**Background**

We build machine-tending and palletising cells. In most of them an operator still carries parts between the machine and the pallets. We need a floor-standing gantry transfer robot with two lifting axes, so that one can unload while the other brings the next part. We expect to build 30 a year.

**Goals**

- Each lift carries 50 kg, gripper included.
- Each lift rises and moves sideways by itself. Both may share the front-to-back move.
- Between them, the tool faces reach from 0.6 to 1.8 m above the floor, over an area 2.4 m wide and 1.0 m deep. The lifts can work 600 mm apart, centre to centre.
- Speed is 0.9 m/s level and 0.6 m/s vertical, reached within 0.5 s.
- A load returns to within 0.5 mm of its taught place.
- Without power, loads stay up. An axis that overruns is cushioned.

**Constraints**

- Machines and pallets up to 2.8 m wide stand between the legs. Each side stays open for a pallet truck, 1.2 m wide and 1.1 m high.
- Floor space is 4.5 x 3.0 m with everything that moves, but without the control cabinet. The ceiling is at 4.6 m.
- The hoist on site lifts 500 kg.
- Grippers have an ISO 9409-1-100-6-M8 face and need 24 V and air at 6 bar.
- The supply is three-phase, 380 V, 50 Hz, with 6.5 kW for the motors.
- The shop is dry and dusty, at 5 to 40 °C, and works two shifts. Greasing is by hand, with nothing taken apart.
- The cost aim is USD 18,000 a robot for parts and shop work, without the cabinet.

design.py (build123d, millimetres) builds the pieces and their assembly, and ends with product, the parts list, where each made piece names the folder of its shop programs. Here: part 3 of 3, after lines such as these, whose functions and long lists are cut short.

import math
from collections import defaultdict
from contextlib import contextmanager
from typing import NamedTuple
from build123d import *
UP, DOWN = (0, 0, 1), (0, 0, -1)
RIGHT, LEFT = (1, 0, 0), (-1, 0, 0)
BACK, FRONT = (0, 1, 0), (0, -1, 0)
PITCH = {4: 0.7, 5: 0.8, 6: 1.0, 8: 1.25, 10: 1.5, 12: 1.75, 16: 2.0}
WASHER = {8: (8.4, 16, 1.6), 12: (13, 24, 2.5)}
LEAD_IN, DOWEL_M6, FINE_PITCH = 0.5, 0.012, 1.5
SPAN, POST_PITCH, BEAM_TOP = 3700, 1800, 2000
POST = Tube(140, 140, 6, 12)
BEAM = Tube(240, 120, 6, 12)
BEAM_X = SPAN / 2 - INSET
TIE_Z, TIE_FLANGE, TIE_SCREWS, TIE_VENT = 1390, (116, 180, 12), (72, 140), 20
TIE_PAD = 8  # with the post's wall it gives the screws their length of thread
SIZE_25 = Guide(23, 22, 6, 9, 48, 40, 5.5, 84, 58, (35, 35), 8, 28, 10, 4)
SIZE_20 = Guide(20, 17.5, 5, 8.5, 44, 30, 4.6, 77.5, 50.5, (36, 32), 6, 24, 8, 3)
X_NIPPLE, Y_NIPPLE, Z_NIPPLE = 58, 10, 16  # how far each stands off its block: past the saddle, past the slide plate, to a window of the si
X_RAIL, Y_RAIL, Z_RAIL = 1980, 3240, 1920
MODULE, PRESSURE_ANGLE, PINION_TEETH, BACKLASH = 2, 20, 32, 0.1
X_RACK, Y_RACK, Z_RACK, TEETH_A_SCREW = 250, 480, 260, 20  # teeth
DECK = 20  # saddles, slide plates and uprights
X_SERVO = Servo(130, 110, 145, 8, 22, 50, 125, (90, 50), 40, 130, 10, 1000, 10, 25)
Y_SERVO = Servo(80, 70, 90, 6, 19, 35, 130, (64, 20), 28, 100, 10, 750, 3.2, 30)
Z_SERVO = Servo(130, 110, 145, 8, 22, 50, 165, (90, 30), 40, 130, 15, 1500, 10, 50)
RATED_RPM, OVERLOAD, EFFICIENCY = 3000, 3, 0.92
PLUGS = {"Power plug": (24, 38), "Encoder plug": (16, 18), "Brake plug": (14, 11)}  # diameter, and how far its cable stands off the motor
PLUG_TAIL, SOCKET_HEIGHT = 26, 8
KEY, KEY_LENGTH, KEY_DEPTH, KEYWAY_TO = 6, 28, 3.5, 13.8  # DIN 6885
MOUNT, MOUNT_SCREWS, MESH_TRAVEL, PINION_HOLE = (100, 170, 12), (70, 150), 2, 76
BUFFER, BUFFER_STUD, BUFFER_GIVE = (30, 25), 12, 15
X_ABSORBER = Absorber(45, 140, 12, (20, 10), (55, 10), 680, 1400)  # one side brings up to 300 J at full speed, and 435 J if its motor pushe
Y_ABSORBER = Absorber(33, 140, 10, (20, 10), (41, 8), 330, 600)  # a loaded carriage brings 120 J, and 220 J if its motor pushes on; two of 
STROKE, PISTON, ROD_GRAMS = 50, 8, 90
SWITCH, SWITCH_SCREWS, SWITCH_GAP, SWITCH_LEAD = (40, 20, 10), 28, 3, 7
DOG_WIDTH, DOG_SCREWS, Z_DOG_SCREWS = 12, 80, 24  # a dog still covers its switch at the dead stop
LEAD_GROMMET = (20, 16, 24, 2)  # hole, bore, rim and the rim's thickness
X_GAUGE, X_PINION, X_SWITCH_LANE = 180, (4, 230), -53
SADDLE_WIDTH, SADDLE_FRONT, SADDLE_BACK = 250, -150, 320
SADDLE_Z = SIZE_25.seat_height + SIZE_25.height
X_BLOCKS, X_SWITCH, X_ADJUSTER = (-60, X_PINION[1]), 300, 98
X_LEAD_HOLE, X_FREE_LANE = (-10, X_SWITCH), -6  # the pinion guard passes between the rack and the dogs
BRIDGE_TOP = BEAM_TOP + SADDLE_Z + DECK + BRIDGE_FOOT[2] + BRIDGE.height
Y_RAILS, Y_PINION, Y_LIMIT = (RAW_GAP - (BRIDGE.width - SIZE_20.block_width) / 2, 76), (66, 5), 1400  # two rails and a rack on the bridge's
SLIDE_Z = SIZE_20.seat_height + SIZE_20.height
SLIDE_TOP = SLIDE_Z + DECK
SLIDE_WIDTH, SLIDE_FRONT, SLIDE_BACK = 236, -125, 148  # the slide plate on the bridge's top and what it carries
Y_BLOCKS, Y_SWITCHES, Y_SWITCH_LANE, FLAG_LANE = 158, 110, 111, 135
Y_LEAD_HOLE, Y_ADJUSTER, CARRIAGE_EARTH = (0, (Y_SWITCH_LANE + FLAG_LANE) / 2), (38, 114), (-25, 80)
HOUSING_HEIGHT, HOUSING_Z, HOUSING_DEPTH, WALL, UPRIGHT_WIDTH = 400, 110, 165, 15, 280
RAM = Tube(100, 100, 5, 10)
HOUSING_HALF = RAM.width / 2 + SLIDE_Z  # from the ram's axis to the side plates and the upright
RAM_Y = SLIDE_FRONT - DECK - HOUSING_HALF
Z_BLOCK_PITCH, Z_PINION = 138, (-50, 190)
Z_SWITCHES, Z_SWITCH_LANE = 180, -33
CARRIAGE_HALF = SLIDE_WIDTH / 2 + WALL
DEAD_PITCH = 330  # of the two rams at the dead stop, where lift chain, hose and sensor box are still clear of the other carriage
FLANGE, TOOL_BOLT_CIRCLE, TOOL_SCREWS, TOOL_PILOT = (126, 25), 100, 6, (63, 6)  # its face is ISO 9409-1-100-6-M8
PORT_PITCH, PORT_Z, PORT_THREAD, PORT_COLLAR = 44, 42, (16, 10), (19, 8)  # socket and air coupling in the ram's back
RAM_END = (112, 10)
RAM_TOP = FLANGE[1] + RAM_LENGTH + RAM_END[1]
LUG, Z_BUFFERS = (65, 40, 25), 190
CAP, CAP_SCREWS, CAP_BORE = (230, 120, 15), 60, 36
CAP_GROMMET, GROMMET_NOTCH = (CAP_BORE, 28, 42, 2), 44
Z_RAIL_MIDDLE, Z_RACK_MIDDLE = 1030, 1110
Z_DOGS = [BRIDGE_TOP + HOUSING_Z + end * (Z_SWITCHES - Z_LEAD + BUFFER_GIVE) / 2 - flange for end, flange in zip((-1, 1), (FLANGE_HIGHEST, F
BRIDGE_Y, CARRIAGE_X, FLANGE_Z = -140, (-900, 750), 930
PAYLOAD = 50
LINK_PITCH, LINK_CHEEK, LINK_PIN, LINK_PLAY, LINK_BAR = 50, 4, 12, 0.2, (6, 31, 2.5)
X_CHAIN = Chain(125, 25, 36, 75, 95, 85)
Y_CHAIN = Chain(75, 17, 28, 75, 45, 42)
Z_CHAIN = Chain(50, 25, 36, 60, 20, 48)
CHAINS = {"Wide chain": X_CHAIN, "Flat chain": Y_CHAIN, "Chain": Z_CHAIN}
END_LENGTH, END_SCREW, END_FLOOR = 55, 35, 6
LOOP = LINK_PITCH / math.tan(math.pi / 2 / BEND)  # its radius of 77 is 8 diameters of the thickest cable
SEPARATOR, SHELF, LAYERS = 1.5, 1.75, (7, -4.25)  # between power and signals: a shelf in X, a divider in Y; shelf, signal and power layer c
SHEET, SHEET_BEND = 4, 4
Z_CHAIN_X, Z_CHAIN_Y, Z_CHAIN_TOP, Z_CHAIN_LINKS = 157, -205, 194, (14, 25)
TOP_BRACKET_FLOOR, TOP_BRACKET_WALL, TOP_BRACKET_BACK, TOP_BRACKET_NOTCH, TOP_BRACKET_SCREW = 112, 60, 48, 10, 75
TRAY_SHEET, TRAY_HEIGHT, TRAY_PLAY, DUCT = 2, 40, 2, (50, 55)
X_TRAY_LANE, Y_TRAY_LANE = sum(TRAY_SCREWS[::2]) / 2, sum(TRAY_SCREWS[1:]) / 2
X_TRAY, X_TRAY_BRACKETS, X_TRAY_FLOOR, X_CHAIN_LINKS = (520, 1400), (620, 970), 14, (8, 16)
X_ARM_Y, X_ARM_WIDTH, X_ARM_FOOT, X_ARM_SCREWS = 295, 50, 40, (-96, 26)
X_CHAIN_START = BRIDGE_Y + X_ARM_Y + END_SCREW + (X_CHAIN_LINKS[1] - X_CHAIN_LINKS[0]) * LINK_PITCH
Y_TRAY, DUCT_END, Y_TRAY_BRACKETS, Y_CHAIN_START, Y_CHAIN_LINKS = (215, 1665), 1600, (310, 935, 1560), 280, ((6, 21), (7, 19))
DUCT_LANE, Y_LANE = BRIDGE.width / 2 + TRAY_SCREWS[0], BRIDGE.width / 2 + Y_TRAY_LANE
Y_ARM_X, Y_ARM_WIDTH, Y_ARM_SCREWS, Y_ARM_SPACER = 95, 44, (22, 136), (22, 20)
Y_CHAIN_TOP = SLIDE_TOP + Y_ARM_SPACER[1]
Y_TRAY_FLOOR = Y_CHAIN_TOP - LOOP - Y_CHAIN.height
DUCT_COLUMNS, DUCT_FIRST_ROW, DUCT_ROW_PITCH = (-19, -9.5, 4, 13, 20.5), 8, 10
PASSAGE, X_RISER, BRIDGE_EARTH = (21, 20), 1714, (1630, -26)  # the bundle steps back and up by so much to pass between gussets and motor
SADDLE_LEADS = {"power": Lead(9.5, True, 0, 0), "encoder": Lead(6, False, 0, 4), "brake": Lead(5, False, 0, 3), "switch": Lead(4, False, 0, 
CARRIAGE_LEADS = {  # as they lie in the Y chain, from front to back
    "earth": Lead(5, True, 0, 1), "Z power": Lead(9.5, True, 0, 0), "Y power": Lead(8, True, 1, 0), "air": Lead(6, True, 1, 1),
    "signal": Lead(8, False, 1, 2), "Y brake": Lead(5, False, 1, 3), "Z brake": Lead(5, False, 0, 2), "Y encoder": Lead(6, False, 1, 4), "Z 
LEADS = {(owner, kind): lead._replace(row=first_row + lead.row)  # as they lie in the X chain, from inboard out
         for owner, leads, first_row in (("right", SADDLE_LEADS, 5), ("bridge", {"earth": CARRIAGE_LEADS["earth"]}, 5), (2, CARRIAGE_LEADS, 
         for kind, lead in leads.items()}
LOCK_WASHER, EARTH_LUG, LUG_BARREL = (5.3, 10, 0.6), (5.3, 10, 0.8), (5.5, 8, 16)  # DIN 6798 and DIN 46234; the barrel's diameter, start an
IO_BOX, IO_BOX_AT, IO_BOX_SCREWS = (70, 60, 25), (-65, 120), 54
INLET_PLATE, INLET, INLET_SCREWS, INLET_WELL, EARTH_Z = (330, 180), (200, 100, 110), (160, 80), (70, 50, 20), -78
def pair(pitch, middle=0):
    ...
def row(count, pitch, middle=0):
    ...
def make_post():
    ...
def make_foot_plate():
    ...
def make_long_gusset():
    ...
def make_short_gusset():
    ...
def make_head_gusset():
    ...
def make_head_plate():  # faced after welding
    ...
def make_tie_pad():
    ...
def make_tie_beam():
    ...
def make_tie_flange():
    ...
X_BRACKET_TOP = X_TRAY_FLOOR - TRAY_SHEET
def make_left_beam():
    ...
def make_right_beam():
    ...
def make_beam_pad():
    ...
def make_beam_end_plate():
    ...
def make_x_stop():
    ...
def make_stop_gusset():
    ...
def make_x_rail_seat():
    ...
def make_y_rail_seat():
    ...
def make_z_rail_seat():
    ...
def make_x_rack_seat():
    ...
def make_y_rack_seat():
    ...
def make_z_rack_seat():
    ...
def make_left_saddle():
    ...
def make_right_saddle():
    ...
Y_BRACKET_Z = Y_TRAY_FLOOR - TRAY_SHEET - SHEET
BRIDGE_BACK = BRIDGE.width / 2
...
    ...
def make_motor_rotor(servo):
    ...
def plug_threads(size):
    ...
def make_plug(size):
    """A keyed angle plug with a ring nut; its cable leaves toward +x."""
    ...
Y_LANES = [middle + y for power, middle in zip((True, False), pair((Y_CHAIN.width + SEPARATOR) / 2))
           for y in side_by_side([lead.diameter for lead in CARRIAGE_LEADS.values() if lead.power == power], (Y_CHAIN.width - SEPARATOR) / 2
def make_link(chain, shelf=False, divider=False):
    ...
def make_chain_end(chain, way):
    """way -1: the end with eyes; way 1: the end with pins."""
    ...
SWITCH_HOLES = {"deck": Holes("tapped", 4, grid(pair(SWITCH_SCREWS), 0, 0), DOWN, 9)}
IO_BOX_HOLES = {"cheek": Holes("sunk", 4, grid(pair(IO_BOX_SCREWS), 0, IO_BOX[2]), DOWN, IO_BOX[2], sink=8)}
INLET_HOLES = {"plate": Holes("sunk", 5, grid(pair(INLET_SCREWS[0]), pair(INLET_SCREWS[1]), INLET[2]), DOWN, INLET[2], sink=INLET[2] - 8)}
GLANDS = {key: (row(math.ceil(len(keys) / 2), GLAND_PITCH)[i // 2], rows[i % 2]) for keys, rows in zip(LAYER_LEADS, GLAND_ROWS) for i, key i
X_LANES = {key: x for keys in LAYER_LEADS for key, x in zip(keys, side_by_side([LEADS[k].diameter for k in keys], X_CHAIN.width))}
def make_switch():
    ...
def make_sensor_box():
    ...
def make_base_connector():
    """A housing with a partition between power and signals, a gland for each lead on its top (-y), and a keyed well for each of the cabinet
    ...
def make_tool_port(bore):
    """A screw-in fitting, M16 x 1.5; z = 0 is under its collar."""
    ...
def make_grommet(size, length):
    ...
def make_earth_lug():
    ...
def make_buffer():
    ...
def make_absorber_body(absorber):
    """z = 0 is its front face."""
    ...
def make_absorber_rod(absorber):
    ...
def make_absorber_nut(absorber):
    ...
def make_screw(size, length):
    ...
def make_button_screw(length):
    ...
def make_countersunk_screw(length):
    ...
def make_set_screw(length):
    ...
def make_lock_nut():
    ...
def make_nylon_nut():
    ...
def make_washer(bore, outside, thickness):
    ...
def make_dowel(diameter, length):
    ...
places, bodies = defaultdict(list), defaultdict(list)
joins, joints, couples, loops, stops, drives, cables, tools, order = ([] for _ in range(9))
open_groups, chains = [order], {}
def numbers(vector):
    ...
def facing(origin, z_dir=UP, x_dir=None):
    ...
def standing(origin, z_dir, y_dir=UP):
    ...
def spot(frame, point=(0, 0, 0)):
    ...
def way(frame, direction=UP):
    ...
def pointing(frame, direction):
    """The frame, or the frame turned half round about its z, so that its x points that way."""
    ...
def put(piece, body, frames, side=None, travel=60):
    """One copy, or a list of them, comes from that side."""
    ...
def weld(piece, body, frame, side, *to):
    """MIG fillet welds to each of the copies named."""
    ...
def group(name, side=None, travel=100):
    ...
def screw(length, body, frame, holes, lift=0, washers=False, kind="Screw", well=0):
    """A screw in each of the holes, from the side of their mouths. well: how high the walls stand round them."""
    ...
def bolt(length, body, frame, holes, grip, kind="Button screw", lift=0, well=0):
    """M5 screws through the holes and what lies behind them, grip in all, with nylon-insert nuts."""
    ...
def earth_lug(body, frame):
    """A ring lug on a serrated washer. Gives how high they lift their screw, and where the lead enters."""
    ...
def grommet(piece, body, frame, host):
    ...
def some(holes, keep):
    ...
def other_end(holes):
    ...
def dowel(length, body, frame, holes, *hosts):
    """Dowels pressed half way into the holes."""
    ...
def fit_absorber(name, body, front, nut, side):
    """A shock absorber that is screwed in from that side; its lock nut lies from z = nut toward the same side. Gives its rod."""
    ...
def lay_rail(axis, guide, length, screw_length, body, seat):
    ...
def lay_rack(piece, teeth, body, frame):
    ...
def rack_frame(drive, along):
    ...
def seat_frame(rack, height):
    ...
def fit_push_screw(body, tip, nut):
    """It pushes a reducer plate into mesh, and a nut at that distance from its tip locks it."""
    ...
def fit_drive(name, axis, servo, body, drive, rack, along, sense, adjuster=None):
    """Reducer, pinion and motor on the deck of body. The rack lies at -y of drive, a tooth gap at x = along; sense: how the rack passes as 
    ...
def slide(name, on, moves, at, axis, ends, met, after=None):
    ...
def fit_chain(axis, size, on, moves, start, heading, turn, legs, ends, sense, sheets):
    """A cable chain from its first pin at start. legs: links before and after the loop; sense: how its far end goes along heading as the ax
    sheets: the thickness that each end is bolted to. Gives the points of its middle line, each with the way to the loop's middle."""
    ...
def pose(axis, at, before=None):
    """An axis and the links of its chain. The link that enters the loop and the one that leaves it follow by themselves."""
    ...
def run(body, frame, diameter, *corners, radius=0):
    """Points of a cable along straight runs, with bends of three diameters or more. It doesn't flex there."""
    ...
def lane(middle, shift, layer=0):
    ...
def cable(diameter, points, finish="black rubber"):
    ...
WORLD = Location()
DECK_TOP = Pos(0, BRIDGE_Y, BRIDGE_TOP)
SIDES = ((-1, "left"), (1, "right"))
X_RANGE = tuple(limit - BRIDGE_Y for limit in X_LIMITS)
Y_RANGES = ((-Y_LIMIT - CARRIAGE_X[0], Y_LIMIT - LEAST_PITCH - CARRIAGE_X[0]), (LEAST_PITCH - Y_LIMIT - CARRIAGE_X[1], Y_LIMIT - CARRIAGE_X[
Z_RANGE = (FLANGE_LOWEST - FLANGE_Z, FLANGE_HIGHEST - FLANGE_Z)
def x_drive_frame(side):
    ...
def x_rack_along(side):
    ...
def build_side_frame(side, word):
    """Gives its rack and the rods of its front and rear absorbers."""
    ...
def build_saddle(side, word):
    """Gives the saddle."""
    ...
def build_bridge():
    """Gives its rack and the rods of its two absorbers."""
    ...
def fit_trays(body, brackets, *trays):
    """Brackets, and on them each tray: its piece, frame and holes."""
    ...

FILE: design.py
def build_ram(n, ram, drive, along):
    """Gives its flange, its rack, and an upper and a lower buffer."""
    body = f"ram {n}"
    seats = [ram * facing((side * RAM.width / 2, 0, Z_RAIL_MIDDLE), (side, 0, 0), (0, 0, -side)) for side, _ in SIDES]
    rack = rack_frame(drive, along)
    with group(f"ram {n} with its guides", RIGHT, 200):
        flange = put("Tool flange", body, ram)
        tube_name = weld("Ram tube", body, ram * Pos(0, 0, FLANGE[1]), UP, flange)
        for turn in (0, 180):
            weld("Buffer lug", body, ram * Rot(0, 0, turn) * Pos(0, 0, FLANGE[1]), way(Rot(0, 0, turn), RIGHT), tube_name, flange)
        weld("Ram end plate", body, ram * Pos(0, 0, RAM_TOP - RAM_END[1]), UP, tube_name)
        for piece, seat in (("Z rack seat", seat_frame(rack, SIZE_20.seat_height)), *[("Z rail seat", seat) for seat in seats]):
            weld(piece, body, seat, way(seat), tube_name)
        rails = [lay_rail("Z", SIZE_20, Z_RAIL, 16, body, seat) for seat in seats]
        rack_name = lay_rack("Z rack", Z_RACK, body, rack)
        for z in Z_DOGS:
            dog = ram * facing((-RAM.width / 2, Z_SWITCH_LANE, z), LEFT, UP)
            put("Z dog", body, dog, LEFT, 30)
            screw(25, body, dog, Z_DOG_HOLES["ram"])
        lower = put("Buffer", body, [ram * Pos(x, 0, FLANGE[1] + LUG[2]) for x in pair(Z_BUFFERS)], UP, 20)
        for z, window in zip(row(3, Z_BLOCK_PITCH, BRIDGE_TOP + HOUSING_Z - FLANGE_Z - Z_RAIL_MIDDLE), (UP, UP, DOWN)):
            put("Z block", f"carriage {n}", [pointing(Pos(0, 0, z) * rail, window) for rail in rails], UP, Z_RAIL / 2 - z + 80)
        cap = ram * Pos(0, 0, RAM_TOP)
        cap_name = put("Ram cap", body, cap, UP)
        grommet("Cap grommet", body, cap * Pos(0, 0, CAP[2]), cap_name)
        upper = put("Buffer", body, [cap * facing((x, 0, 0), DOWN) for x in pair(Z_BUFFERS)], DOWN, 20)
        screw(25, body, cap, some(CAP_HOLES["ram"], lambda x, y, z: x < 0))
        for piece, x in zip(("Gripper socket", "Air coupling"), pair(PORT_PITCH)):
            put(piece, body, ram * standing((x, RAM.height / 2, PORT_Z), BACK), BACK, 20)
    return flange, rack_name, upper[0], lower[0]


def build_carriage(n, side, y_rack):
    """The carriage with its ram, drives and lift chain. Gives what meets its neighbours on the left and right, where its leads end, and the chain's middle line."""
    body, x = f"carriage {n}", CARRIAGE_X[n - 1]
    car = DECK_TOP * Pos(x, 0, 0)
    deck = car * Pos(0, 0, SLIDE_Z)
    upright = car * standing((0, SLIDE_FRONT, 0), FRONT)
    walls = [car * facing((s * HOUSING_HALF, RAM_Y, HOUSING_Z), (s, 0, 0), BACK) for s, _ in SIDES]
    cheeks = [car * standing((s * (SLIDE_WIDTH + WALL) / 2 - WALL / 2, 0, 0), RIGHT) for s, _ in SIDES]
    ram = Pos(x, BRIDGE_Y + RAM_Y, FLANGE_Z)
    lift = car * facing((Z_PINION[0], SLIDE_FRONT, Z_PINION[1]), BACK, DOWN)
    along = BRIDGE_TOP + Z_PINION[1] - FLANGE_Z - Z_RACK_MIDDLE
    with group(f"carriage {n} with its ram", UP, 80):  # built lying on the bench, then hoisted onto its blocks
        put("Upright", body, upright)
        with group(f"carriage {n} slide plate", BACK, 40):
            slide_plate = put("Slide plate", body, deck)
            dowel(24, body, deck, SLIDE_HOLES["dowels"], slide_plate)
            grommet("Lead grommet", body, deck * Pos(*Y_LEAD_HOLE, DECK), slide_plate)
            put("Limit switch", body, deck * Pos(side * Y_SWITCHES / 2, Y_SWITCH_LANE, 0), DOWN, 20)
            if n == 1:
                put("Limit switch", body, deck * Pos(Y_SWITCHES / 2, FLAG_LANE, 0), DOWN, 20)
            else:
                put("Approach flag", body, deck * standing((-Y_SWITCHES / 2, FLAG_LANE + DOG_WIDTH / 2, 0), FRONT), DOWN, 20)
            screw(20, body, deck, some(SLIDE_HOLES["switches"], lambda x, y, z: (x * side > 0) == (y == Y_SWITCH_LANE)))
            height, lug = earth_lug(body, deck * facing(SLIDE_HOLES["earth"].at[0], UP, BACK))
            screw(10, body, deck, SLIDE_HOLES["earth"], height)
        screw(25, body, upright, UPRIGHT_HOLES["slide plate"])
        with group(f"carriage {n} left side", FRONT, 40):
            datum = put("Side plate", body, walls[0])
            dowel(24, body, walls[0], SIDE_HOLES["dowels"], datum)
            put("Limit switch", body, [walls[0] * Pos(Z_SWITCH_LANE, y, 0) * Rot(0, 0, 90) for y in pair(Z_SWITCHES)], RIGHT, 20)
            screw(16, body, walls[0], SIDE_HOLES["switches"])
        screw(25, body, upright, some(UPRIGHT_HOLES["side plates"], lambda x, y, z: x < 0))
        flange, z_rack, upper, lower = build_ram(n, ram, lift, along)
        put("Side plate", body, walls[1], RIGHT, 60)  # no dowels: it takes its place from the blocks, so that the two rails don't strain
        for wall in walls:
            screw(12, body, wall, SIDE_HOLES["blocks"])
        screw(25, body, upright, some(UPRIGHT_HOLES["side plates"], lambda x, y, z: x > 0))
        put("Front plate", body, car * standing((0, RAM_Y + SIDE_FRONT + WALL, HOUSING_Z), FRONT), FRONT, 30)
        for wall in walls:
            screw(20, body, wall, SIDE_HOLES["front plate"])
        flanks = []
        for (s, _), cheek in zip(SIDES, cheeks):
            flanks.append(put("Absorber cheek" if (n, s) == (2, -1) else "Cheek", body, cheek, (s, 0, 0), 30))
            screw(25, body, cheek, CHEEK_HOLES["slide plate"] if s > 0 else other_end(CHEEK_HOLES["slide plate"]))
        screw(25, body, upright, UPRIGHT_HOLES["cheeks"])
        for (_, word), flank in zip(SIDES, flanks):
            dowel(24, body, deck, SLIDE_HOLES[f"{word} cheek dowels"], slide_plate, flank)
        if n == 2:
            for word, (y, z, _) in zip(("front", "rear"), ABSORBER_SEATS["absorbers"].at):
                front = car * facing((CARRIAGE_HALF - DEAD_PITCH, y, z), LEFT, BACK)
                flanks[0] = fit_absorber(f"Y middle {word}", body, front, 2 * CARRIAGE_HALF - DEAD_PITCH, LEFT)
    screw(20, body, deck, SLIDE_HOLES["blocks"])
    arm = car * Pos(side * Y_ARM_X, 0, Y_CHAIN_TOP)
    put("Arm spacer", body, arm * Pos(0, Y_ARM_SCREWS[1], -Y_ARM_SPACER[1]), UP, 20)
    put("Y chain arm", body, arm, UP, 20)
    screw(35, body, arm, Y_ARM_HOLES["slide plate"])

    plugs = fit_drive(f"Z{n}", f"Z{n}", Z_SERVO, body, lift, z_rack, along, -1)
    mesh = CHEEK_HOLES["mesh screw"].at[0][:2]
    fit_push_screw(body, car * facing((Z_PINION[0] - MOUNT[0] / 2, *mesh), LEFT, UP), Z_PINION[0] - MOUNT[0] / 2 + SLIDE_WIDTH / 2 + WALL)
    plugs += fit_drive(f"Y{n}", f"Y{n}", Y_SERVO, body, car * Pos(*Y_PINION, SLIDE_TOP), y_rack, -x, -1, [a - p for a, p in zip(Y_ADJUSTER, Y_PINION)])
    box = cheeks[1] * Pos(*IO_BOX_AT, WALL)
    put("Sensor box", body, box, RIGHT, 30)
    screw(25, body, box, IO_BOX_HOLES["cheek"])

    anchor = car * facing((HOUSING_HALF + WALL, ANCHOR_FACE, 0), BACK, RIGHT)
    put("Chain anchor", body, anchor, RIGHT, 30)
    screw(16, body, anchor, ANCHOR_HOLES["side plate"])
    bracket = ram * facing((0, 0, RAM_TOP + CAP[2]), UP, BACK)
    put("Chain bracket", f"ram {n}", bracket, UP, 30)
    screw(30, f"ram {n}", bracket, some(TOP_BRACKET_HOLES["cap"], lambda x, y, z: -y < TOP_BRACKET_SCREW))
    screw(16, f"ram {n}", bracket, some(TOP_BRACKET_HOLES["cap"], lambda x, y, z: -y == TOP_BRACKET_SCREW))
    middle = fit_chain(f"Z{n}", "Chain", body, f"ram {n}", spot(car, (Z_CHAIN_X, Z_CHAIN_Y, Z_CHAIN_TOP)), DOWN, FRONT, Z_CHAIN_LINKS, Z_RANGE, -1, (SHEET, SHEET))
    slide(f"Z{n}", body, f"ram {n}", spot(car, (0, RAM_Y, HOUSING_Z)), UP, Z_RANGE, [[upper, datum], [lower, datum]])
    tools.append({"on": flange, "at": numbers(spot(ram)), "payload_kg": PAYLOAD})
    return flanks, [*plugs, lug], middle


def colour(kind):
    return EARTH if kind == "earth" else "black rubber"

def in_duct(lead, back=0, up=0):
    return DUCT_LANE + DUCT_COLUMNS[lead.column] + back, Y_TRAY_FLOOR + DUCT_FIRST_ROW + lead.row * DUCT_ROW_PITCH + up


def from_base(key, middle, *corners, to_duct=True, turn_off=False):
    """A lead from its gland through the X chain, between the bridge and the right motor into the duct, and on through the corners."""
    lead, (gland_x, gland_y), lane_x = LEADS[key], GLANDS[key], SPAN / 2 + INLET_X
    d, x, layer = lead.diameter, lane_x + X_LANES[key], LAYERS[lead.power]
    gland_y += (POST_PITCH + POST.height) / 2 + TIE_PAD + SHEET
    floor, turn = BEAM_TOP + X_TRAY_FLOOR + X_CHAIN.height / 2, X_TRAY[0] - 60 - layer
    under, level, passage = floor - 110 - layer, floor + LOOP - layer - BRIDGE_TOP, in_duct(lead, *PASSAGE)
    way_in = [] if turn_off else [(x, X_ARM_Y - 40, level), (x, *passage)]
    way_in += [(X_RISER - 30, *passage), (DUCT_END + 10, *in_duct(lead))] * to_duct
    return (run("frame", WORLD, d, (lane_x + gland_x, gland_y, TIE_Z + INLET[1] / 2), (lane_x + gland_x, gland_y, TIE_Z + INLET[1]), (x, gland_y, under - 100), (x, gland_y, under),
                (x, turn, under), (x, turn, floor + layer), (x, X_TRAY[0], floor + layer), radius=45)
            + lane(middle, (X_LANES[key], 0, 0), layer) + run("bridge", DECK_TOP, d, (x, X_ARM_Y, level), *way_in, *corners))


def wire_x(middle, plugs, lug):
    """To the X motors and switches, and to the bridge's earth lug."""
    under = BEAM_TOP + SADDLE_Z - SWITCH_LEAD - BRIDGE_TOP
    for (side, word), tails in zip(SIDES, plugs):
        for kind, tail in zip(SADDLE_LEADS, tails):
            lead, (x, y, z) = LEADS[word, kind], tuple(tail - spot(DECK_TOP))
            start = [(X_RISER, *in_duct(lead, *PASSAGE))] if side > 0 else [(-DUCT_END - 10, *in_duct(lead)), (-X_RISER, *in_duct(lead, PASSAGE[0], 35))]
            cable(lead.diameter, from_base((word, kind), middle, *start, (side * X_RISER, y, z - 75), (x, y, z - 25), (x, y, z), to_duct=side < 0))
        lead, z = LEADS[word, "switch"], -80
        hole, switch = (side * (BEAM_X - x) for x in (X_LEAD_HOLE[0], X_SWITCH_LANE + SWITCH[0] / 2))
        if side > 0:
            x, level = SPAN / 2 + INLET_X + X_LANES[word, "switch"], BEAM_TOP + X_TRAY_FLOOR + X_CHAIN.height / 2 + LOOP - LAYERS[0] - BRIDGE_TOP
            start = [(x, X_PINION[1] + 20, level), (x, X_PINION[1] + 20, z), (hole + 55, X_PINION[1] + 20, z), (hole + 55, X_SWITCH, z)]
        else:
            start = [(-DUCT_END - 10, *in_duct(lead)), (-X_RISER - 16, in_duct(lead, *PASSAGE)[0], z), (-X_RISER - 16, X_SWITCH, z)]
        cable(lead.diameter, from_base((word, "switch"), middle, *start, (hole, X_SWITCH, z), (hole, X_SWITCH, under), (switch, X_SWITCH, under), to_duct=side < 0, turn_off=side > 0))
    lead, end = LEADS["bridge", "earth"], lug - spot(DECK_TOP)
    cable(lead.diameter, from_base(("bridge", "earth"), middle, (X_RISER - 14, *in_duct(lead, *PASSAGE)), end + (20, 0, 0), end, to_duct=False), EARTH)


def wire_carriage(n, side, x_middle, y_middle, z_middle, ends):
    """Through the X chain, the duct and the Y chain to the motors, the earth lug and the sensor box, and on through the lift chain to the ram's ports."""
    body, car, ram = f"carriage {n}", DECK_TOP * Pos(CARRIAGE_X[n - 1], 0, 0), Pos(CARRIAGE_X[n - 1], BRIDGE_Y + RAM_Y, FLANGE_Z)
    z_power, z_encoder, z_brake, y_power, y_encoder, y_brake, lug = (tuple(end - spot(car)) for end in ends)
    level, floor, riser = Y_CHAIN_TOP - Y_CHAIN.height / 2, Y_TRAY_FLOOR + Y_CHAIN.height / 2, 45
    box_back, box_top, beside = IO_BOX_AT[0] + IO_BOX[0] / 2, IO_BOX_AT[1] + IO_BOX[1] / 2, CARRIAGE_HALF + 8
    signal_x, air_x = pair(15, Z_CHAIN_X)
    lanes = {kind: Y_LANE + y for kind, y in zip(CARRIAGE_LEADS, Y_LANES)}

    def feed(kind, x, *corners, then=()):
        """It leaves the Y chain and turns off at x."""
        lead, y = LEADS[n, kind], lanes[kind]
        duct_y, duct_z = in_duct(lead)
        across = [(-30, duct_y, duct_z), (-170, y, floor)] if side < 0 else [(30 + y - Y_LANE, duct_y, duct_z), (30 + y - Y_LANE, y, duct_z), (110, y, duct_z), (190, y, floor)]
        cable(lead.diameter, from_base((n, kind), x_middle, *across, (side * Y_TRAY[0], y, floor)) + lane(y_middle, (0, y - Y_LANE, 0))
              + run(body, car, lead.diameter, (side * Y_ARM_X, y, level), (x, y, level), *corners) + list(then), colour(kind))

    def rise(kind, x, z, *corners, then=()):
        feed(kind, x, (x, lanes[kind], z), *corners, then=then)

    def into_lift_chain(x, y):
        over = Z_CHAIN_TOP + END_LENGTH + 35
        return (x, y, over), (x, Z_CHAIN_Y, over), (x, Z_CHAIN_Y, Z_CHAIN_TOP + END_LENGTH)

    def down_the_ram(x, port):
        y, over, bore = Z_CHAIN_Y - RAM_Y - LOOP, Z_CHAIN_END + END_LENGTH + 18, math.copysign(6, port)
        return lane(z_middle, (x - Z_CHAIN_X, 0, 0)) + run(f"ram {n}", ram, 6, (x, y, Z_CHAIN_END + END_SCREW), (x, y, over), (bore, bore, over), (bore, bore, 220),
                                                           (port, 0, 110), (port, 0, PORT_Z), (port, RAM.height / 2 - PORT_THREAD[1], PORT_Z))

    feed("earth", lug[0], (lug[0], SLIDE_BACK - 10, level), (lug[0], lug[1] + 10, lug[2]), lug)
    rise("Z power", riser, 110, (*z_power[:2], 155), z_power)
    rise("Z encoder", z_encoder[0], 105, (*z_encoder[:2], 105), z_encoder)
    rise("Z brake", z_brake[0] - 3, 116, (*z_brake[:2], 116), z_brake)
    rise("Y power", riser, 130, (100, lanes["Y power"], 130), (*y_power[:2], 130), y_power)
    rise("Y encoder", riser, 145, (72, 200, 145), (68, 110, 145), (*y_encoder[:2], 145), y_encoder)
    rise("Y brake", riser, 155, (y_brake[0], 190, 155), (*y_brake[:2], 155), y_brake)
    rise("signal", riser, 120, (signal_x, lanes["signal"], 120), (signal_x, box_back, 120))
    rise("air", riser, 106, (air_x, lanes["air"], 106), (air_x, -120, 106), *into_lift_chain(air_x, -120), then=down_the_ram(air_x, PORT_PITCH / 2))
    cable(6, run(body, car, 6, (signal_x, IO_BOX_AT[0], box_top), *into_lift_chain(signal_x, IO_BOX_AT[0])) + down_the_ram(signal_x, -PORT_PITCH / 2))
    for s, y, z in [(side, Y_SWITCH_LANE, 104), (1, FLAG_LANE, 98)][:3 - n]:
        under, hole = SLIDE_Z - SWITCH_LEAD, (s * 3, Y_LEAD_HOLE[1] + (y - Y_LEAD_HOLE[1]) / 4)
        cable(4, run(body, car, 4, (s * (Y_SWITCHES - SWITCH[0]) / 2, y, under), (*hole, under), (*hole, z), (beside, hole[1], z), (beside, box_back, z)))
    x, y, top, out = SWITCH[2] / 2 - HOUSING_HALF, RAM_Y + Z_SWITCH_LANE, HOUSING_Z + HOUSING_HEIGHT / 2 + 6, -CAP[0] / 2 - 4
    lower, upper = pair(Z_SWITCHES, HOUSING_Z + SWITCH[0] / 2)
    cable(4, run(body, car, 4, (x, y, upper), (x, y, top), (out, y, top), (out, -92, top), (beside, -92, top), (beside, -92, box_top)))
    climb = run(body, car, 4, (x, y, lower), (x, y, lower + 30), (x, y - 20, lower + 80), (x, y - 20, top), (out + 4, y - 20, top), *([(out + 4, y - 20, top - 20)] if n == 2 else []))
    if n == 2:  # its spare length hangs in a coil
        coil = [(out + 4 - 1.3 * k, *[(-350, 90), (-350, -5), (-255, -5), (-255, 90)][k % 4]) for k in range(7)]
        climb += run(body, car, 4, (out + 4, y - 20, top - 40), (out + 4, y - 20, 180), *coil, (out - 6, -255, top - 40), radius=45)
    start = [(out - 6, -255, top - 20), (out - 6, -255, top)] if n == 2 else [(out + 4, y - 20, top), (out - 12, y - 20, top)]
    cable(4, climb + run(body, car, 4, *start, (start[1][0], -84, top), (beside, -84, top), (beside, -84, box_top)))


def build():
    x_racks, front_rods, rear_rods = zip(*[build_side_frame(side, word) for side, word in SIDES])
    saddles = [build_saddle(side, word) for side, word in SIDES]
    y_rack, y_rods = build_bridge()
    slide("X", "frame", "bridge", (0, BRIDGE_Y, BEAM_TOP + SADDLE_Z), BACK, X_RANGE, [[front_rods[0], saddles[0]], [rear_rods[0], saddles[0]]])
    x_plugs = [fit_drive(f"X {word}", "X", X_SERVO, "bridge", x_drive_frame(side), rack, x_rack_along(side), side, (0, X_ADJUSTER)) for (side, word), rack in zip(SIDES, x_racks)]

    outer = BEAM_X + BEAM.width / 2
    inlet = standing((SPAN / 2, (POST_PITCH + POST.height) / 2 + TIE_PAD + SHEET, TIE_Z), FRONT)
    put("Connector plate", "frame", inlet, BACK, 20)
    screw(16, "frame", inlet, INLET_PLATE_HOLES["post"])
    connector = inlet * facing((INLET_X, 0, 0), DOWN, RIGHT)
    put("Base connector", "frame", connector, BACK, 20)
    bolt(20, "frame", connector, INLET_HOLES["plate"], INLET[2] + SHEET, "Screw")
    lift, lug = earth_lug("frame", inlet * facing(INLET_PLATE_HOLES["earth"].at[0], DOWN, BACK))
    bolt(12, "frame", inlet, INLET_PLATE_HOLES["earth"], SHEET, "Screw", lift)
    cable(5, run("frame", WORLD, 5, (lug.X, lug.Y, TIE_Z - INLET[1] / 2), lug), EARTH)
    x_tray = Pos(outer + X_TRAY_LANE, 0, BEAM_TOP + X_BRACKET_TOP)
    fit_trays("frame", [facing((outer, y, BEAM_TOP + X_BRACKET_TOP), DOWN, RIGHT) for y in X_TRAY_BRACKETS], ("X tray", x_tray, X_TRAY_HOLES))
    x_arm = Pos(BEAM_X + SADDLE_WIDTH / 2, BRIDGE_Y + X_ARM_Y, BEAM_TOP + SADDLE_Z + DECK)
    put("X chain arm", "bridge", x_arm, UP, 20)
    screw(16, "bridge", x_arm, X_ARM_HOLES["saddle"])
    x_middle = fit_chain("X", "Wide chain", "frame", "bridge", spot(x_tray, (0, X_CHAIN_START, TRAY_SHEET + X_CHAIN.height / 2)), BACK, UP, X_CHAIN_LINKS, X_RANGE, 1, (TRAY_SHEET, SHEET))
    lift, lug = earth_lug("bridge", DECK_TOP * facing(BRIDGE_HOLES["earth"].at[0], BACK, RIGHT))
    screw(10, "bridge", DECK_TOP, BRIDGE_HOLES["earth"], lift)
    wire_x(x_middle, x_plugs, lug)

    flanks = []
    for n, (side, _) in enumerate(SIDES, 1):
        duct, y_tray = (DECK_TOP * Pos(0, y, Y_TRAY_FLOOR - TRAY_SHEET) * Rot(0, 0, -90 * side) for y in (DUCT_LANE, Y_LANE))
        fit_trays("bridge", [DECK_TOP * facing((side * x, BRIDGE_BACK, Y_BRACKET_Z), UP, BACK) for x in Y_TRAY_BRACKETS], ("Cable duct", duct, DUCT_HOLES), ("Y tray", y_tray, Y_TRAY_HOLES))
        both, ends, z_middle = build_carriage(n, side, y_rack)
        y_arm = DECK_TOP * Pos(CARRIAGE_X[n - 1] + side * Y_ARM_X, 0, Y_CHAIN_TOP)
        y_middle = fit_chain(f"Y{n}", "Flat chain", f"carriage {n}", "bridge", spot(y_arm, (side * END_SCREW, Y_LANE, -Y_CHAIN.height / 2)), (side, 0, 0), DOWN,
                             Y_CHAIN_LINKS[n - 1], Y_RANGES[n - 1], -side, (SHEET, TRAY_SHEET))
        wire_carriage(n, side, x_middle, [(body, point, -heading, inward) for body, point, heading, inward in reversed(y_middle)], z_middle, ends)
        flanks.append(both)
    between = [flanks[0][1], flanks[1][0]]  # each carriage has its whole travel when the other stands at its own end
    slide("Y1", "bridge", "carriage 1", spot(DECK_TOP, (CARRIAGE_X[0], 0, SLIDE_Z)), RIGHT, Y_RANGES[0], [[flanks[0][0], y_rods[0]], between], pose("Y2", Y_RANGES[1][1]))
    slide("Y2", "bridge", "carriage 2", spot(DECK_TOP, (CARRIAGE_X[1], 0, SLIDE_Z)), RIGHT, Y_RANGES[1], [between, [flanks[1][1], y_rods[1]]], pose("Y1", Y_RANGES[0][0]))


def work_cycle(*stations):
    now, moves = dict.fromkeys(chains, 0), []
    for station in stations:
        while any(now[axis] != goal for axis, goal in station.items()):
            move = {}
            for axis, before in now.items():
                now[axis] += max(-2 * LINK_PITCH, min(2 * LINK_PITCH, station.get(axis, before) - before))
                move.update(pose(axis, now[axis], before))
            moves.append({"move": move, "seconds": 0.16, "steady": True})
    return moves


def made(material, finish, *names, **more):
    return {name: {"folder": name.lower().replace(" ", "_"), "material": material, "finish": finish, **more} for name in names}


def bought(name, material, finish, grams=None, holes=None, threads=()):
    threads = [*threads, *[{"male": False, "d": h.size, "pitch": h.pitch, "from": numbers(p), "to": numbers(Vector(p) + Vector(h.into) * h.depth)}
                           for h in (holes or {}).values() if h.kind == "tapped" for p in h.at]]
    return {"bought": name, "material": material, "finish": finish, **({"grams": grams} if grams else {}), **({"threads": threads} if threads else {})}


def male(size, length, pitch=None, start=(0, 0, 0), into=DOWN):
    return {"male": True, "d": size, "pitch": pitch or PITCH[size], "from": numbers(start), "to": numbers(Vector(start) + Vector(into) * length)}


def servo_pieces(kind, servo, motor_grams, reducer_grams):
    motor = f"AC servo motor {servo.watts} W {RATED_RPM} rpm 400 V, {servo.flange} flange, absolute encoder, spring-applied brake 24 V {servo.brake_torque} N m"
    reducer = f"planetary reducer size 90, {servo.ratio}:1, for a {servo.flange} motor flange"
    sockets = [male(size[0] - 6, SOCKET_HEIGHT, 1, at, RIGHT) for at, size in zip(motor_sockets(servo), PLUGS.values())]
    return {f"{kind} motor stator": bought(motor, "aluminium", "#1b1d20 paint", 0.75 * motor_grams, threads=sockets),
            f"{kind} motor rotor": bought(motor, "steel", "steel", 0.25 * motor_grams),
            f"{kind} reducer case": bought(reducer, "aluminium", "aluminium", reducer_grams, reducer_holes(servo)),
            f"{kind} reducer output": bought(reducer, "steel", "steel", holes=SHAFT_HOLES),
            f"{kind} reducer input": bought(reducer, "steel", "steel")}


def chain_pieces(size, chain):
    name = f"cable chain {chain.room} x {chain.width}, pitch {LINK_PITCH}, radius {chain.radius}"
    return {f"{size} {piece}": bought(name, "PA6-GF30", BLACK, chain.grams) for piece in ("link", "eye end", "pin end")}


def absorber_pieces(kind, absorber):
    name = f"self-compensating hydraulic shock absorber M{absorber.thread} x {FINE_PITCH}, stroke {STROKE}, {absorber.joules} J, with return spring"
    inside = {**male(absorber.thread, absorber.nut[1], FINE_PITCH, into=UP), "male": False}
    return {f"{kind} absorber body": bought(name, "steel", "blackened steel", absorber.grams - ROD_GRAMS, threads=[male(absorber.thread, absorber.length, FINE_PITCH)]),
            f"{kind} absorber rod": bought(name, "steel", "blackened steel", ROD_GRAMS),
            f"{kind} absorber nut": bought(f"lock nut M{absorber.thread} x {FINE_PITCH}", "steel", "blackened steel", threads=[inside])}


def fasteners():
    standards = {"Screw": "ISO4762", "Button screw": "ISO7380", "Countersunk screw": "ISO10642", "Set screw": "ISO4026", "Washer": "ISO7089", "Dowel": "ISO2338"}
    return {name: {"bought": f"{standards[kind]} {size}", "finish": "steel" if kind == "Dowel" else "blackened steel"}
            for name in places for kind, _, size in [name.rpartition(" ")] if kind in standards}


def copies(name, piece):
    return [frame * piece for frame in places[name]]


STEEL, WHITE, BLACK, EARTH = "mild steel S235", "#ecece8 paint", "#1c1b1d plastic", "#7fa82a plastic"

if __name__ == "__main__":
    build()
    assembly = Compound(children=[
        *copies("Foot plate", make_foot_plate()),  # Foot plate
        *copies("Post", make_post()),  # Post
        *copies("Long gusset", make_long_gusset()),  # Long gusset
        *copies("Short gusset", make_short_gusset()),  # Short gusset
        *copies("Head plate", make_head_plate()),  # Head plate
        *copies("Head gusset", make_head_gusset()),  # Head gusset
        *copies("Tie pad", make_tie_pad()),  # Tie pad
        *copies("Tie beam", make_tie_beam()),  # Tie beam
        *copies("Tie flange", make_tie_flange()),  # Tie flange
        *copies("Left beam", make_left_beam()),  # Left beam
        *copies("Beam pad", make_beam_pad()),  # Beam pad
        *copies("Beam end plate", make_beam_end_plate()),  # Beam end plate
        *copies("X stop", make_x_stop()),  # X stop
        *copies("Stop gusset", make_stop_gusset()),  # Stop gusset
        *copies("X absorber body", make_absorber_body(X_ABSORBER)),  # X absorber body
        *copies("X absorber rod", make_absorber_rod(X_ABSORBER)),  # X absorber rod
        *copies("X absorber nut", make_absorber_nut(X_ABSORBER)),  # X absorber nut
        *copies("Y absorber body", make_absorber_body(Y_ABSORBER)),  # Y absorber body
        *copies("Y absorber rod", make_absorber_rod(Y_ABSORBER)),  # Y absorber rod
        *copies("Y absorber nut", make_absorber_nut(Y_ABSORBER)),  # Y absorber nut
        *copies("X rack seat", make_x_rack_seat()),  # X rack seat
        *copies("X rail seat", make_x_rail_seat()),  # X rail seat
        *copies("X rail", make_rail(SIZE_25, X_RAIL)),  # X rail
        *copies("X rack", make_rack(X_RACK)),  # X rack
        *copies("Buffer", make_buffer()),  # Buffer
        *copies("X dog", make_x_dog()),  # X dog
        *copies("Block 25", make_block(SIZE_25, X_NIPPLE)),  # Block 25
        *copies("Right beam", make_right_beam()),  # Right beam
        *copies("Left saddle", make_left_saddle()),  # Left saddle
        *copies("Limit switch", make_switch()),  # Limit switch
        *copies("Pinion guard", make_pinion_guard()),  # Pinion guard
        *copies("Lead grommet", make_grommet(LEAD_GROMMET, DECK)),  # Lead grommet
        *copies("Right saddle", make_right_saddle()),  # Right saddle
        *copies("Bridge tube", make_bridge_tube()),  # Bridge tube
        *copies("Bridge guard", make_bridge_guard()),  # Bridge guard
        *copies("Bridge end plate", make_bridge_end_plate()),  # Bridge end plate
        *copies("Bridge foot", make_bridge_foot()),  # Bridge foot
        *copies("Bridge gusset", make_bridge_gusset()),  # Bridge gusset
        *copies("Y stop", make_y_stop()),  # Y stop
        *copies("Y rack seat", make_y_rack_seat()),  # Y rack seat
        *copies("Y rail seat", make_y_rail_seat()),  # Y rail seat
        *copies("Y rail", make_rail(SIZE_20, Y_RAIL)),  # Y rail
        *copies("Y rack", make_rack(Y_RACK)),  # Y rack
        *copies("Block 20", make_block(SIZE_20, Y_NIPPLE)),  # Block 20
        *copies("Z block", make_block(SIZE_20, Z_NIPPLE, elbow=True)),  # Z block
        *copies("Y dog", make_y_dog()),  # Y dog
        *copies("X reducer case", make_reducer_case(X_SERVO)),  # X reducer case
        *copies("X reducer output", make_reducer_output()),  # X reducer output
        *copies("X reducer input", make_reducer_input(X_SERVO)),  # X reducer input
        *copies("Reducer plate", make_reducer_plate()),  # Reducer plate
        *copies("Key", make_key()),  # Key
        *copies("Pinion", make_pinion()),  # Pinion
        *copies("End washer", make_end_washer()),  # End washer
        *copies("Adjuster", make_adjuster()),  # Adjuster
        *copies("X motor stator", make_motor_stator(X_SERVO)),  # X motor stator
        *copies("X motor rotor", make_motor_rotor(X_SERVO)),  # X motor rotor
        *copies("Encoder plug", make_plug(PLUGS["Encoder plug"])),  # Encoder plug
        *copies("Power plug", make_plug(PLUGS["Power plug"])),  # Power plug
        *copies("Brake plug", make_plug(PLUGS["Brake plug"])),  # Brake plug
        *copies("Connector plate", make_connector_plate()),  # Connector plate
        *copies("Base connector", make_base_connector()),  # Base connector
        *copies("Lock washer", make_washer(*LOCK_WASHER)),  # Lock washer
        *copies("Earth lug", make_earth_lug()),  # Earth lug
        *copies("Tray bracket", make_tray_bracket()),  # Tray bracket
        *copies("X tray", make_x_tray()),  # X tray
        *copies("X chain arm", make_x_chain_arm()),  # X chain arm
        *copies("Wide chain link", make_link(X_CHAIN, shelf=True)),  # Wide chain link
        *copies("Wide chain eye end", make_chain_end(X_CHAIN, -1)),  # Wide chain eye end
        *copies("Wide chain pin end", make_chain_end(X_CHAIN, 1)),  # Wide chain pin end
        *copies("Y tray", make_y_tray()),  # Y tray
        *copies("Cable duct", make_cable_duct()),  # Cable duct
        *copies("Flat chain link", make_link(Y_CHAIN, divider=True)),  # Flat chain link
        *copies("Flat chain eye end", make_chain_end(Y_CHAIN, -1)),  # Flat chain eye end
        *copies("Flat chain pin end", make_chain_end(Y_CHAIN, 1)),  # Flat chain pin end
        *copies("Upright", make_upright()),  # Upright
        *copies("Slide plate", make_slide_plate()),  # Slide plate
        *copies("Side plate", make_side_plate()),  # Side plate
        *copies("Tool flange", make_tool_flange()),  # Tool flange
        *copies("Ram tube", make_ram_tube()),  # Ram tube
        *copies("Buffer lug", make_buffer_lug()),  # Buffer lug
        *copies("Ram end plate", make_ram_end_plate()),  # Ram end plate
        *copies("Z rack seat", make_z_rack_seat()),  # Z rack seat
        *copies("Z rail seat", make_z_rail_seat()),  # Z rail seat
        *copies("Z rail", make_rail(SIZE_20, Z_RAIL)),  # Z rail
        *copies("Z rack", make_rack(Z_RACK)),  # Z rack
        *copies("Z dog", make_z_dog()),  # Z dog
        *copies("Ram cap", make_ram_cap()),  # Ram cap
        *copies("Cap grommet", make_grommet(CAP_GROMMET, CAP[2])),  # Cap grommet
        *copies("Gripper socket", make_tool_port(10)),  # Gripper socket
        *copies("Air coupling", make_tool_port(6)),  # Air coupling
        *copies("Front plate", make_front_plate()),  # Front plate
        *copies("Cheek", make_cheek()),  # Cheek
        *copies("Absorber cheek", make_absorber_cheek()),  # Absorber cheek
        *copies("Arm spacer", make_arm_spacer()),  # Arm spacer
        *copies("Y chain arm", make_y_chain_arm()),  # Y chain arm
        *copies("Z reducer case", make_reducer_case(Z_SERVO)),  # Z reducer case
        *copies("Z reducer output", make_reducer_output()),  # Z reducer output
        *copies("Z reducer input", make_reducer_input(Z_SERVO)),  # Z reducer input
        *copies("Lift reducer plate", make_lift_reducer_plate()),  # Lift reducer plate
        *copies("Z motor stator", make_motor_stator(Z_SERVO)),  # Z motor stator
        *copies("Z motor rotor", make_motor_rotor(Z_SERVO)),  # Z motor rotor
        *copies("Y reducer case", make_reducer_case(Y_SERVO)),  # Y reducer case
        *copies("Y reducer output", make_reducer_output()),  # Y reducer output
        *copies("Y reducer input", make_reducer_input(Y_SERVO)),  # Y reducer input
        *copies("Y motor stator", make_motor_stator(Y_SERVO)),  # Y motor stator
        *copies("Y motor rotor", make_motor_rotor(Y_SERVO)),  # Y motor rotor
        *copies("Sensor box", make_sensor_box()),  # Sensor box
        *copies("Chain anchor", make_chain_anchor()),  # Chain anchor
        *copies("Chain bracket", make_chain_bracket()),  # Chain bracket
        *copies("Chain link", make_link(Z_CHAIN)),  # Chain link
        *copies("Chain eye end", make_chain_end(Z_CHAIN, -1)),  # Chain eye end
        *copies("Chain pin end", make_chain_end(Z_CHAIN, 1)),  # Chain pin end
        *copies("Approach flag", make_approach_flag()),  # Approach flag
        *copies("Button screw M5x16", make_button_screw(16)),  # Button screw M5x16
        *copies("Button screw M5x20", make_button_screw(20)),  # Button screw M5x20
        *copies("Countersunk screw M8x20", make_countersunk_screw(20)),  # Countersunk screw M8x20
        *copies("Dowel 6x24", make_dowel(6, 24)),  # Dowel 6x24
        *copies("Dowel 8x24", make_dowel(8, 24)),  # Dowel 8x24
        *copies("Dowel 10x30", make_dowel(10, 30)),  # Dowel 10x30
        *copies("Lock nut", make_lock_nut()),  # Lock nut
        *copies("Nylon nut", make_nylon_nut()),  # Nylon nut
        *copies("Screw M4x16", make_screw(4, 16)),  # Screw M4x16
        *copies("Screw M4x20", make_screw(4, 20)),  # Screw M4x20
        *copies("Screw M4x25", make_screw(4, 25)),  # Screw M4x25
        *copies("Screw M4x35", make_screw(4, 35)),  # Screw M4x35
        *copies("Screw M5x10", make_screw(5, 10)),  # Screw M5x10
        *copies("Screw M5x12", make_screw(5, 12)),  # Screw M5x12
        *copies("Screw M5x16", make_screw(5, 16)),  # Screw M5x16
        *copies("Screw M5x20", make_screw(5, 20)),  # Screw M5x20
        *copies("Screw M5x30", make_screw(5, 30)),  # Screw M5x30
        *copies("Screw M6x12", make_screw(6, 12)),  # Screw M6x12
        *copies("Screw M6x16", make_screw(6, 16)),  # Screw M6x16
        *copies("Screw M6x20", make_screw(6, 20)),  # Screw M6x20
        *copies("Screw M6x25", make_screw(6, 25)),  # Screw M6x25
        *copies("Screw M6x35", make_screw(6, 35)),  # Screw M6x35
        *copies("Screw M8x16", make_screw(8, 16)),  # Screw M8x16
        *copies("Screw M8x25", make_screw(8, 25)),  # Screw M8x25
        *copies("Screw M8x30", make_screw(8, 30)),  # Screw M8x30
        *copies("Screw M8x40", make_screw(8, 40)),  # Screw M8x40
        *copies("Screw M10x16", make_screw(10, 16)),  # Screw M10x16
        *copies("Screw M10x25", make_screw(10, 25)),  # Screw M10x25
        *copies("Screw M12x40", make_screw(12, 40)),  # Screw M12x40
        *copies("Screw M12x45", make_screw(12, 45)),  # Screw M12x45
        *copies("Set screw M6x45", make_set_screw(45)),  # Set screw M6x45
        *copies("Washer M8", make_washer(*WASHER[8])),  # Washer M8
        *copies("Washer M12", make_washer(*WASHER[12])),  # Washer M12
    ])

    # Supplies
    #   3 x 380 V 50 Hz, behind a 16 A breaker, feeds six servo drives in the cabinet; each has a braking resistor and limits its motor's current and heat.
    #   Stop buttons and fence doors make a category 1 stop (EN 60204-1) through a two-channel relay: its first contacts have all six drives brake at peak torque
    #     (from full speed X stands within 120 mm and 0.25 s, Y within 70 mm). As its axis stands, each drive drops its brake's relay and holds on while the brake closes (0.1 s);
    #     after 0.5 s the delayed contacts take the torque and the brakes' 24 V off.
    #   Each motor has three cables of its own, unbroken from the base connector to its plugs, all rated for chains at a radius of 7.5 diameters:
    #     power, screened, 0.6/1 kV: X 1 kW 3 A (9 A peak) and Z 1.5 kW 4.3 A (13 A) on 4 x 1.5 mm2 (9.5 mm); Y 0.75 kW 2.2 A (6.6 A) on 4 x 0.75 mm2 (8 mm);
    #     absolute encoder, 5 V 0.15 A from its drive, two screened twisted pairs (6 mm);
    #     brake, 24 V 0.8 A from a two-pole relay of its own, 2 x 0.75 mm2 (5 mm).
    #   24 V 10 A from the cabinet's supply feeds the brakes, and behind a 4 A fuse the grippers (1 A each) and nine limit switches (10 mA each, to controller inputs):
    #     a 4 mm lead to each X switch; a screened 12 x 0.34 mm2 cable (8 mm) to each carriage's sensor box, 4 mm leads from there to its switches, and a 6 mm lead to the gripper socket.
    #     Each switch also goes straight to the quick-stop inputs of the drives, which then brake at peak torque whatever the controller asks:
    #     a Y or Z switch to its own drive, either X switch to both X drives, the approach switch to both Y drives. A key switch lifts this at 50 mm/s, to back off and to home.
    #     Each X drive takes its zero from the front dog of its own beam, which squares the bridge.
    #   Air (6 bar): a 6 mm hose to each ram, whose coupling shuts when nothing is plugged in. The valves belong to the grippers.
    #   Earth: a core in each power cable, and a 6 mm2 lead (5 mm) each to frame, bridge and both carriages, to a lug and a screw of its own on bare metal.
    # The ties that grip the cables at each chain end, in the duct and on the carriages aren't drawn
    # The racks lie open and are greased with a brush when the blocks are
    product = {
        "name": "Dual-ram gantry transfer robot",
        "yearly": 30,
        "pieces": {
            **made(STEEL, WHITE, "Post", "Tie beam", "Left beam", "Right beam", "Bridge tube", "Ram tube", inside="blackened steel"),  # mill scale
            **made(STEEL, WHITE, "Foot plate", "Long gusset", "Short gusset", "Head gusset", "Head plate", "Tie pad", "Tie flange",
                   "Beam pad", "Beam end plate", "X stop", "Stop gusset", "X rail seat", "X rack seat", "Left saddle", "Right saddle",
                   "Bridge guard", "Bridge end plate", "Bridge foot", "Bridge gusset", "Y stop", "Y rail seat", "Y rack seat", "Y dog",
                   "Slide plate", "Upright", "Side plate", "Front plate", "Cheek", "Absorber cheek",
                   "Tool flange", "Buffer lug", "Ram end plate", "Ram cap", "Z rail seat", "Z rack seat",
                   "Pinion guard", "Tray bracket", "X tray", "Y tray", "Cable duct", "X chain arm", "Y chain arm", "Arm spacer", "Chain anchor", "Chain bracket", "Connector plate"),

            **made(STEEL, "blackened steel", "Reducer plate", "Lift reducer plate", "Adjuster", "X dog", "Z dog", "Approach flag"),
            **made("steel C45", "blackened steel", "End washer"),
            **made("case-hardening steel 16MnCr5", "steel", "Pinion"),
            "X rail": bought(f"profile rail size 25, {X_RAIL} long", "steel", "blackened steel"),
            "Y rail": bought(f"profile rail size 20, {Y_RAIL} long", "steel", "steel"),
            "Z rail": bought(f"profile rail size 20, {Z_RAIL} long", "steel", "steel"),
            "Block 25": bought("linear ball guide block size 25, with an extended grease nipple", "steel", "dark grey paint", 510, block_holes(SIZE_25)),
            "Block 20": bought("linear ball guide block size 20", "steel", "dark grey paint", 300, block_holes(SIZE_20)),
            "Z block": bought("linear ball guide block size 20, with an angled grease nipple", "steel", "dark grey paint", 300, block_holes(SIZE_20)),
            "X rack": bought(f"rack module {MODULE}, {X_RACK} teeth, hardened and ground", "steel", "blackened steel"),
            "Y rack": bought(f"rack module {MODULE}, {Y_RACK} teeth, hardened and ground", "steel", "steel"),
            "Z rack": bought(f"rack module {MODULE}, {Z_RACK} teeth, hardened and ground", "steel", "steel"),
            **servo_pieces("X", X_SERVO, 7200, 2900),
            **servo_pieces("Y", Y_SERVO, 3400, 2000),
            **servo_pieces("Z", Z_SERVO, 8400, 3200),
            "Key": bought(f"parallel key DIN 6885 A {KEY} x {KEY} x {KEY_LENGTH}", "steel", "steel"),
            "Power plug": bought("keyed angle plug, motor power, screened, 630 V 16 A", "zinc", BLACK, 90, threads=[plug_threads(PLUGS["Power plug"])]),
            "Encoder plug": bought("keyed angle plug, encoder, screened", "zinc", BLACK, 35, threads=[plug_threads(PLUGS["Encoder plug"])]),
            "Brake plug": bought("keyed angle plug, brake, 24 V 4 A", "zinc", BLACK, 20, threads=[plug_threads(PLUGS["Brake plug"])]),
            **{name: piece for size, chain in CHAINS.items() for name, piece in chain_pieces(size, chain).items()},
            **absorber_pieces("X", X_ABSORBER),
            **absorber_pieces("Y", Y_ABSORBER),
            "Limit switch": bought("flat inductive limit switch 24 V, range 5 mm, normally closed, with threaded brass inserts", "PBT-GF30", BLACK, 25, SWITCH_HOLES),
            "Sensor box": bought("sensor distribution box 24 V", "PBT-GF30", "dark grey plastic", 140),
            "Base connector": bought("heavy-duty connector housing with EMC glands and two screened inserts: motors 630 V 16 A and air; encoders and 24 V", "aluminium", "grey paint", 2600),
            "Gripper socket": bought("keyed panel socket, 8 poles, 24 V, M16 x 1.5", "brass", "nickel", 35, threads=[male(*PORT_THREAD, FINE_PITCH)]),
            "Air coupling": bought("self-sealing air coupling for a 6 mm hose, M16 x 1.5", "brass", "nickel", 35, threads=[male(*PORT_THREAD, FINE_PITCH)]),
            "Buffer": bought(f"polyurethane buffer {BUFFER[0]} x {BUFFER[1]} with M8 stud", "rubber", "black rubber", 30, threads=[male(8, BUFFER_STUD)]),
            "Cap grommet": bought(f"cable grommet for a hole of {CAP_BORE}", "rubber", "black rubber"),
            "Lead grommet": bought(f"cable grommet for a hole of {LEAD_GROMMET[0]}", "rubber", "black rubber"),
            "Earth lug": bought("ring terminal DIN 46234 M5", "copper", "nickel"),
            "Lock washer": bought("serrated lock washer DIN 6798 A 5.3", "steel", "zinc steel"),
            "Nylon nut": {"bought": "ISO7040 M5", "finish": "blackened steel"},
            "Lock nut": {"bought": "ISO4032 M6", "finish": "blackened steel"},
            **fasteners()},
        "bodies": bodies,
        "joins": joins,  # screws in tapped holes are set with thread locker too
        "joints": joints,  # an axis's range ends where it touches an absorber or a buffer; the controller turns back before the limit switches
        "stops": stops,
        "couples": couples,
        "loops": loops,
        "drives": drives,
        "tools": tools,
        "cables": cables,
        "order": order,
        "tolerances": {"together": [["Upright", "Side plate"], ["Upright", "Slide plate"], ["Slide plate", "Cheek"], ["Slide plate", "Absorber cheek"]]},
        "stands": False,  # each foot is levelled on two jack screws and held by four M16 anchors, which come with the installation
        "mounted": [f"Foot plate-{n}" for n in (1, 2, 3, 4)],
        "carries": [{"on": [tool["on"]], "newtons": PAYLOAD * 9.81} for tool in tools],
        "show": work_cycle({"Z1": -300, "Z2": 400}, {"Z1": 0, "Z2": 800}, {"Z1": 700, "X": 600, "Y1": 800, "Y2": 500}, {"Z1": 100, "Z2": 200},
                           {"Z1": 500, "Z2": 600}, {"X": -500, "Y1": -400, "Y2": -800}, {"X": 0, "Y1": 0, "Y2": 0, "Z1": 0, "Z2": 0}),
        "spec": {"grams": 1100000, "volts": 380, "watts": 6500, "mates": [[tool["on"], f"PCD {TOOL_BOLT_CIRCLE}"] for tool in tools]}}
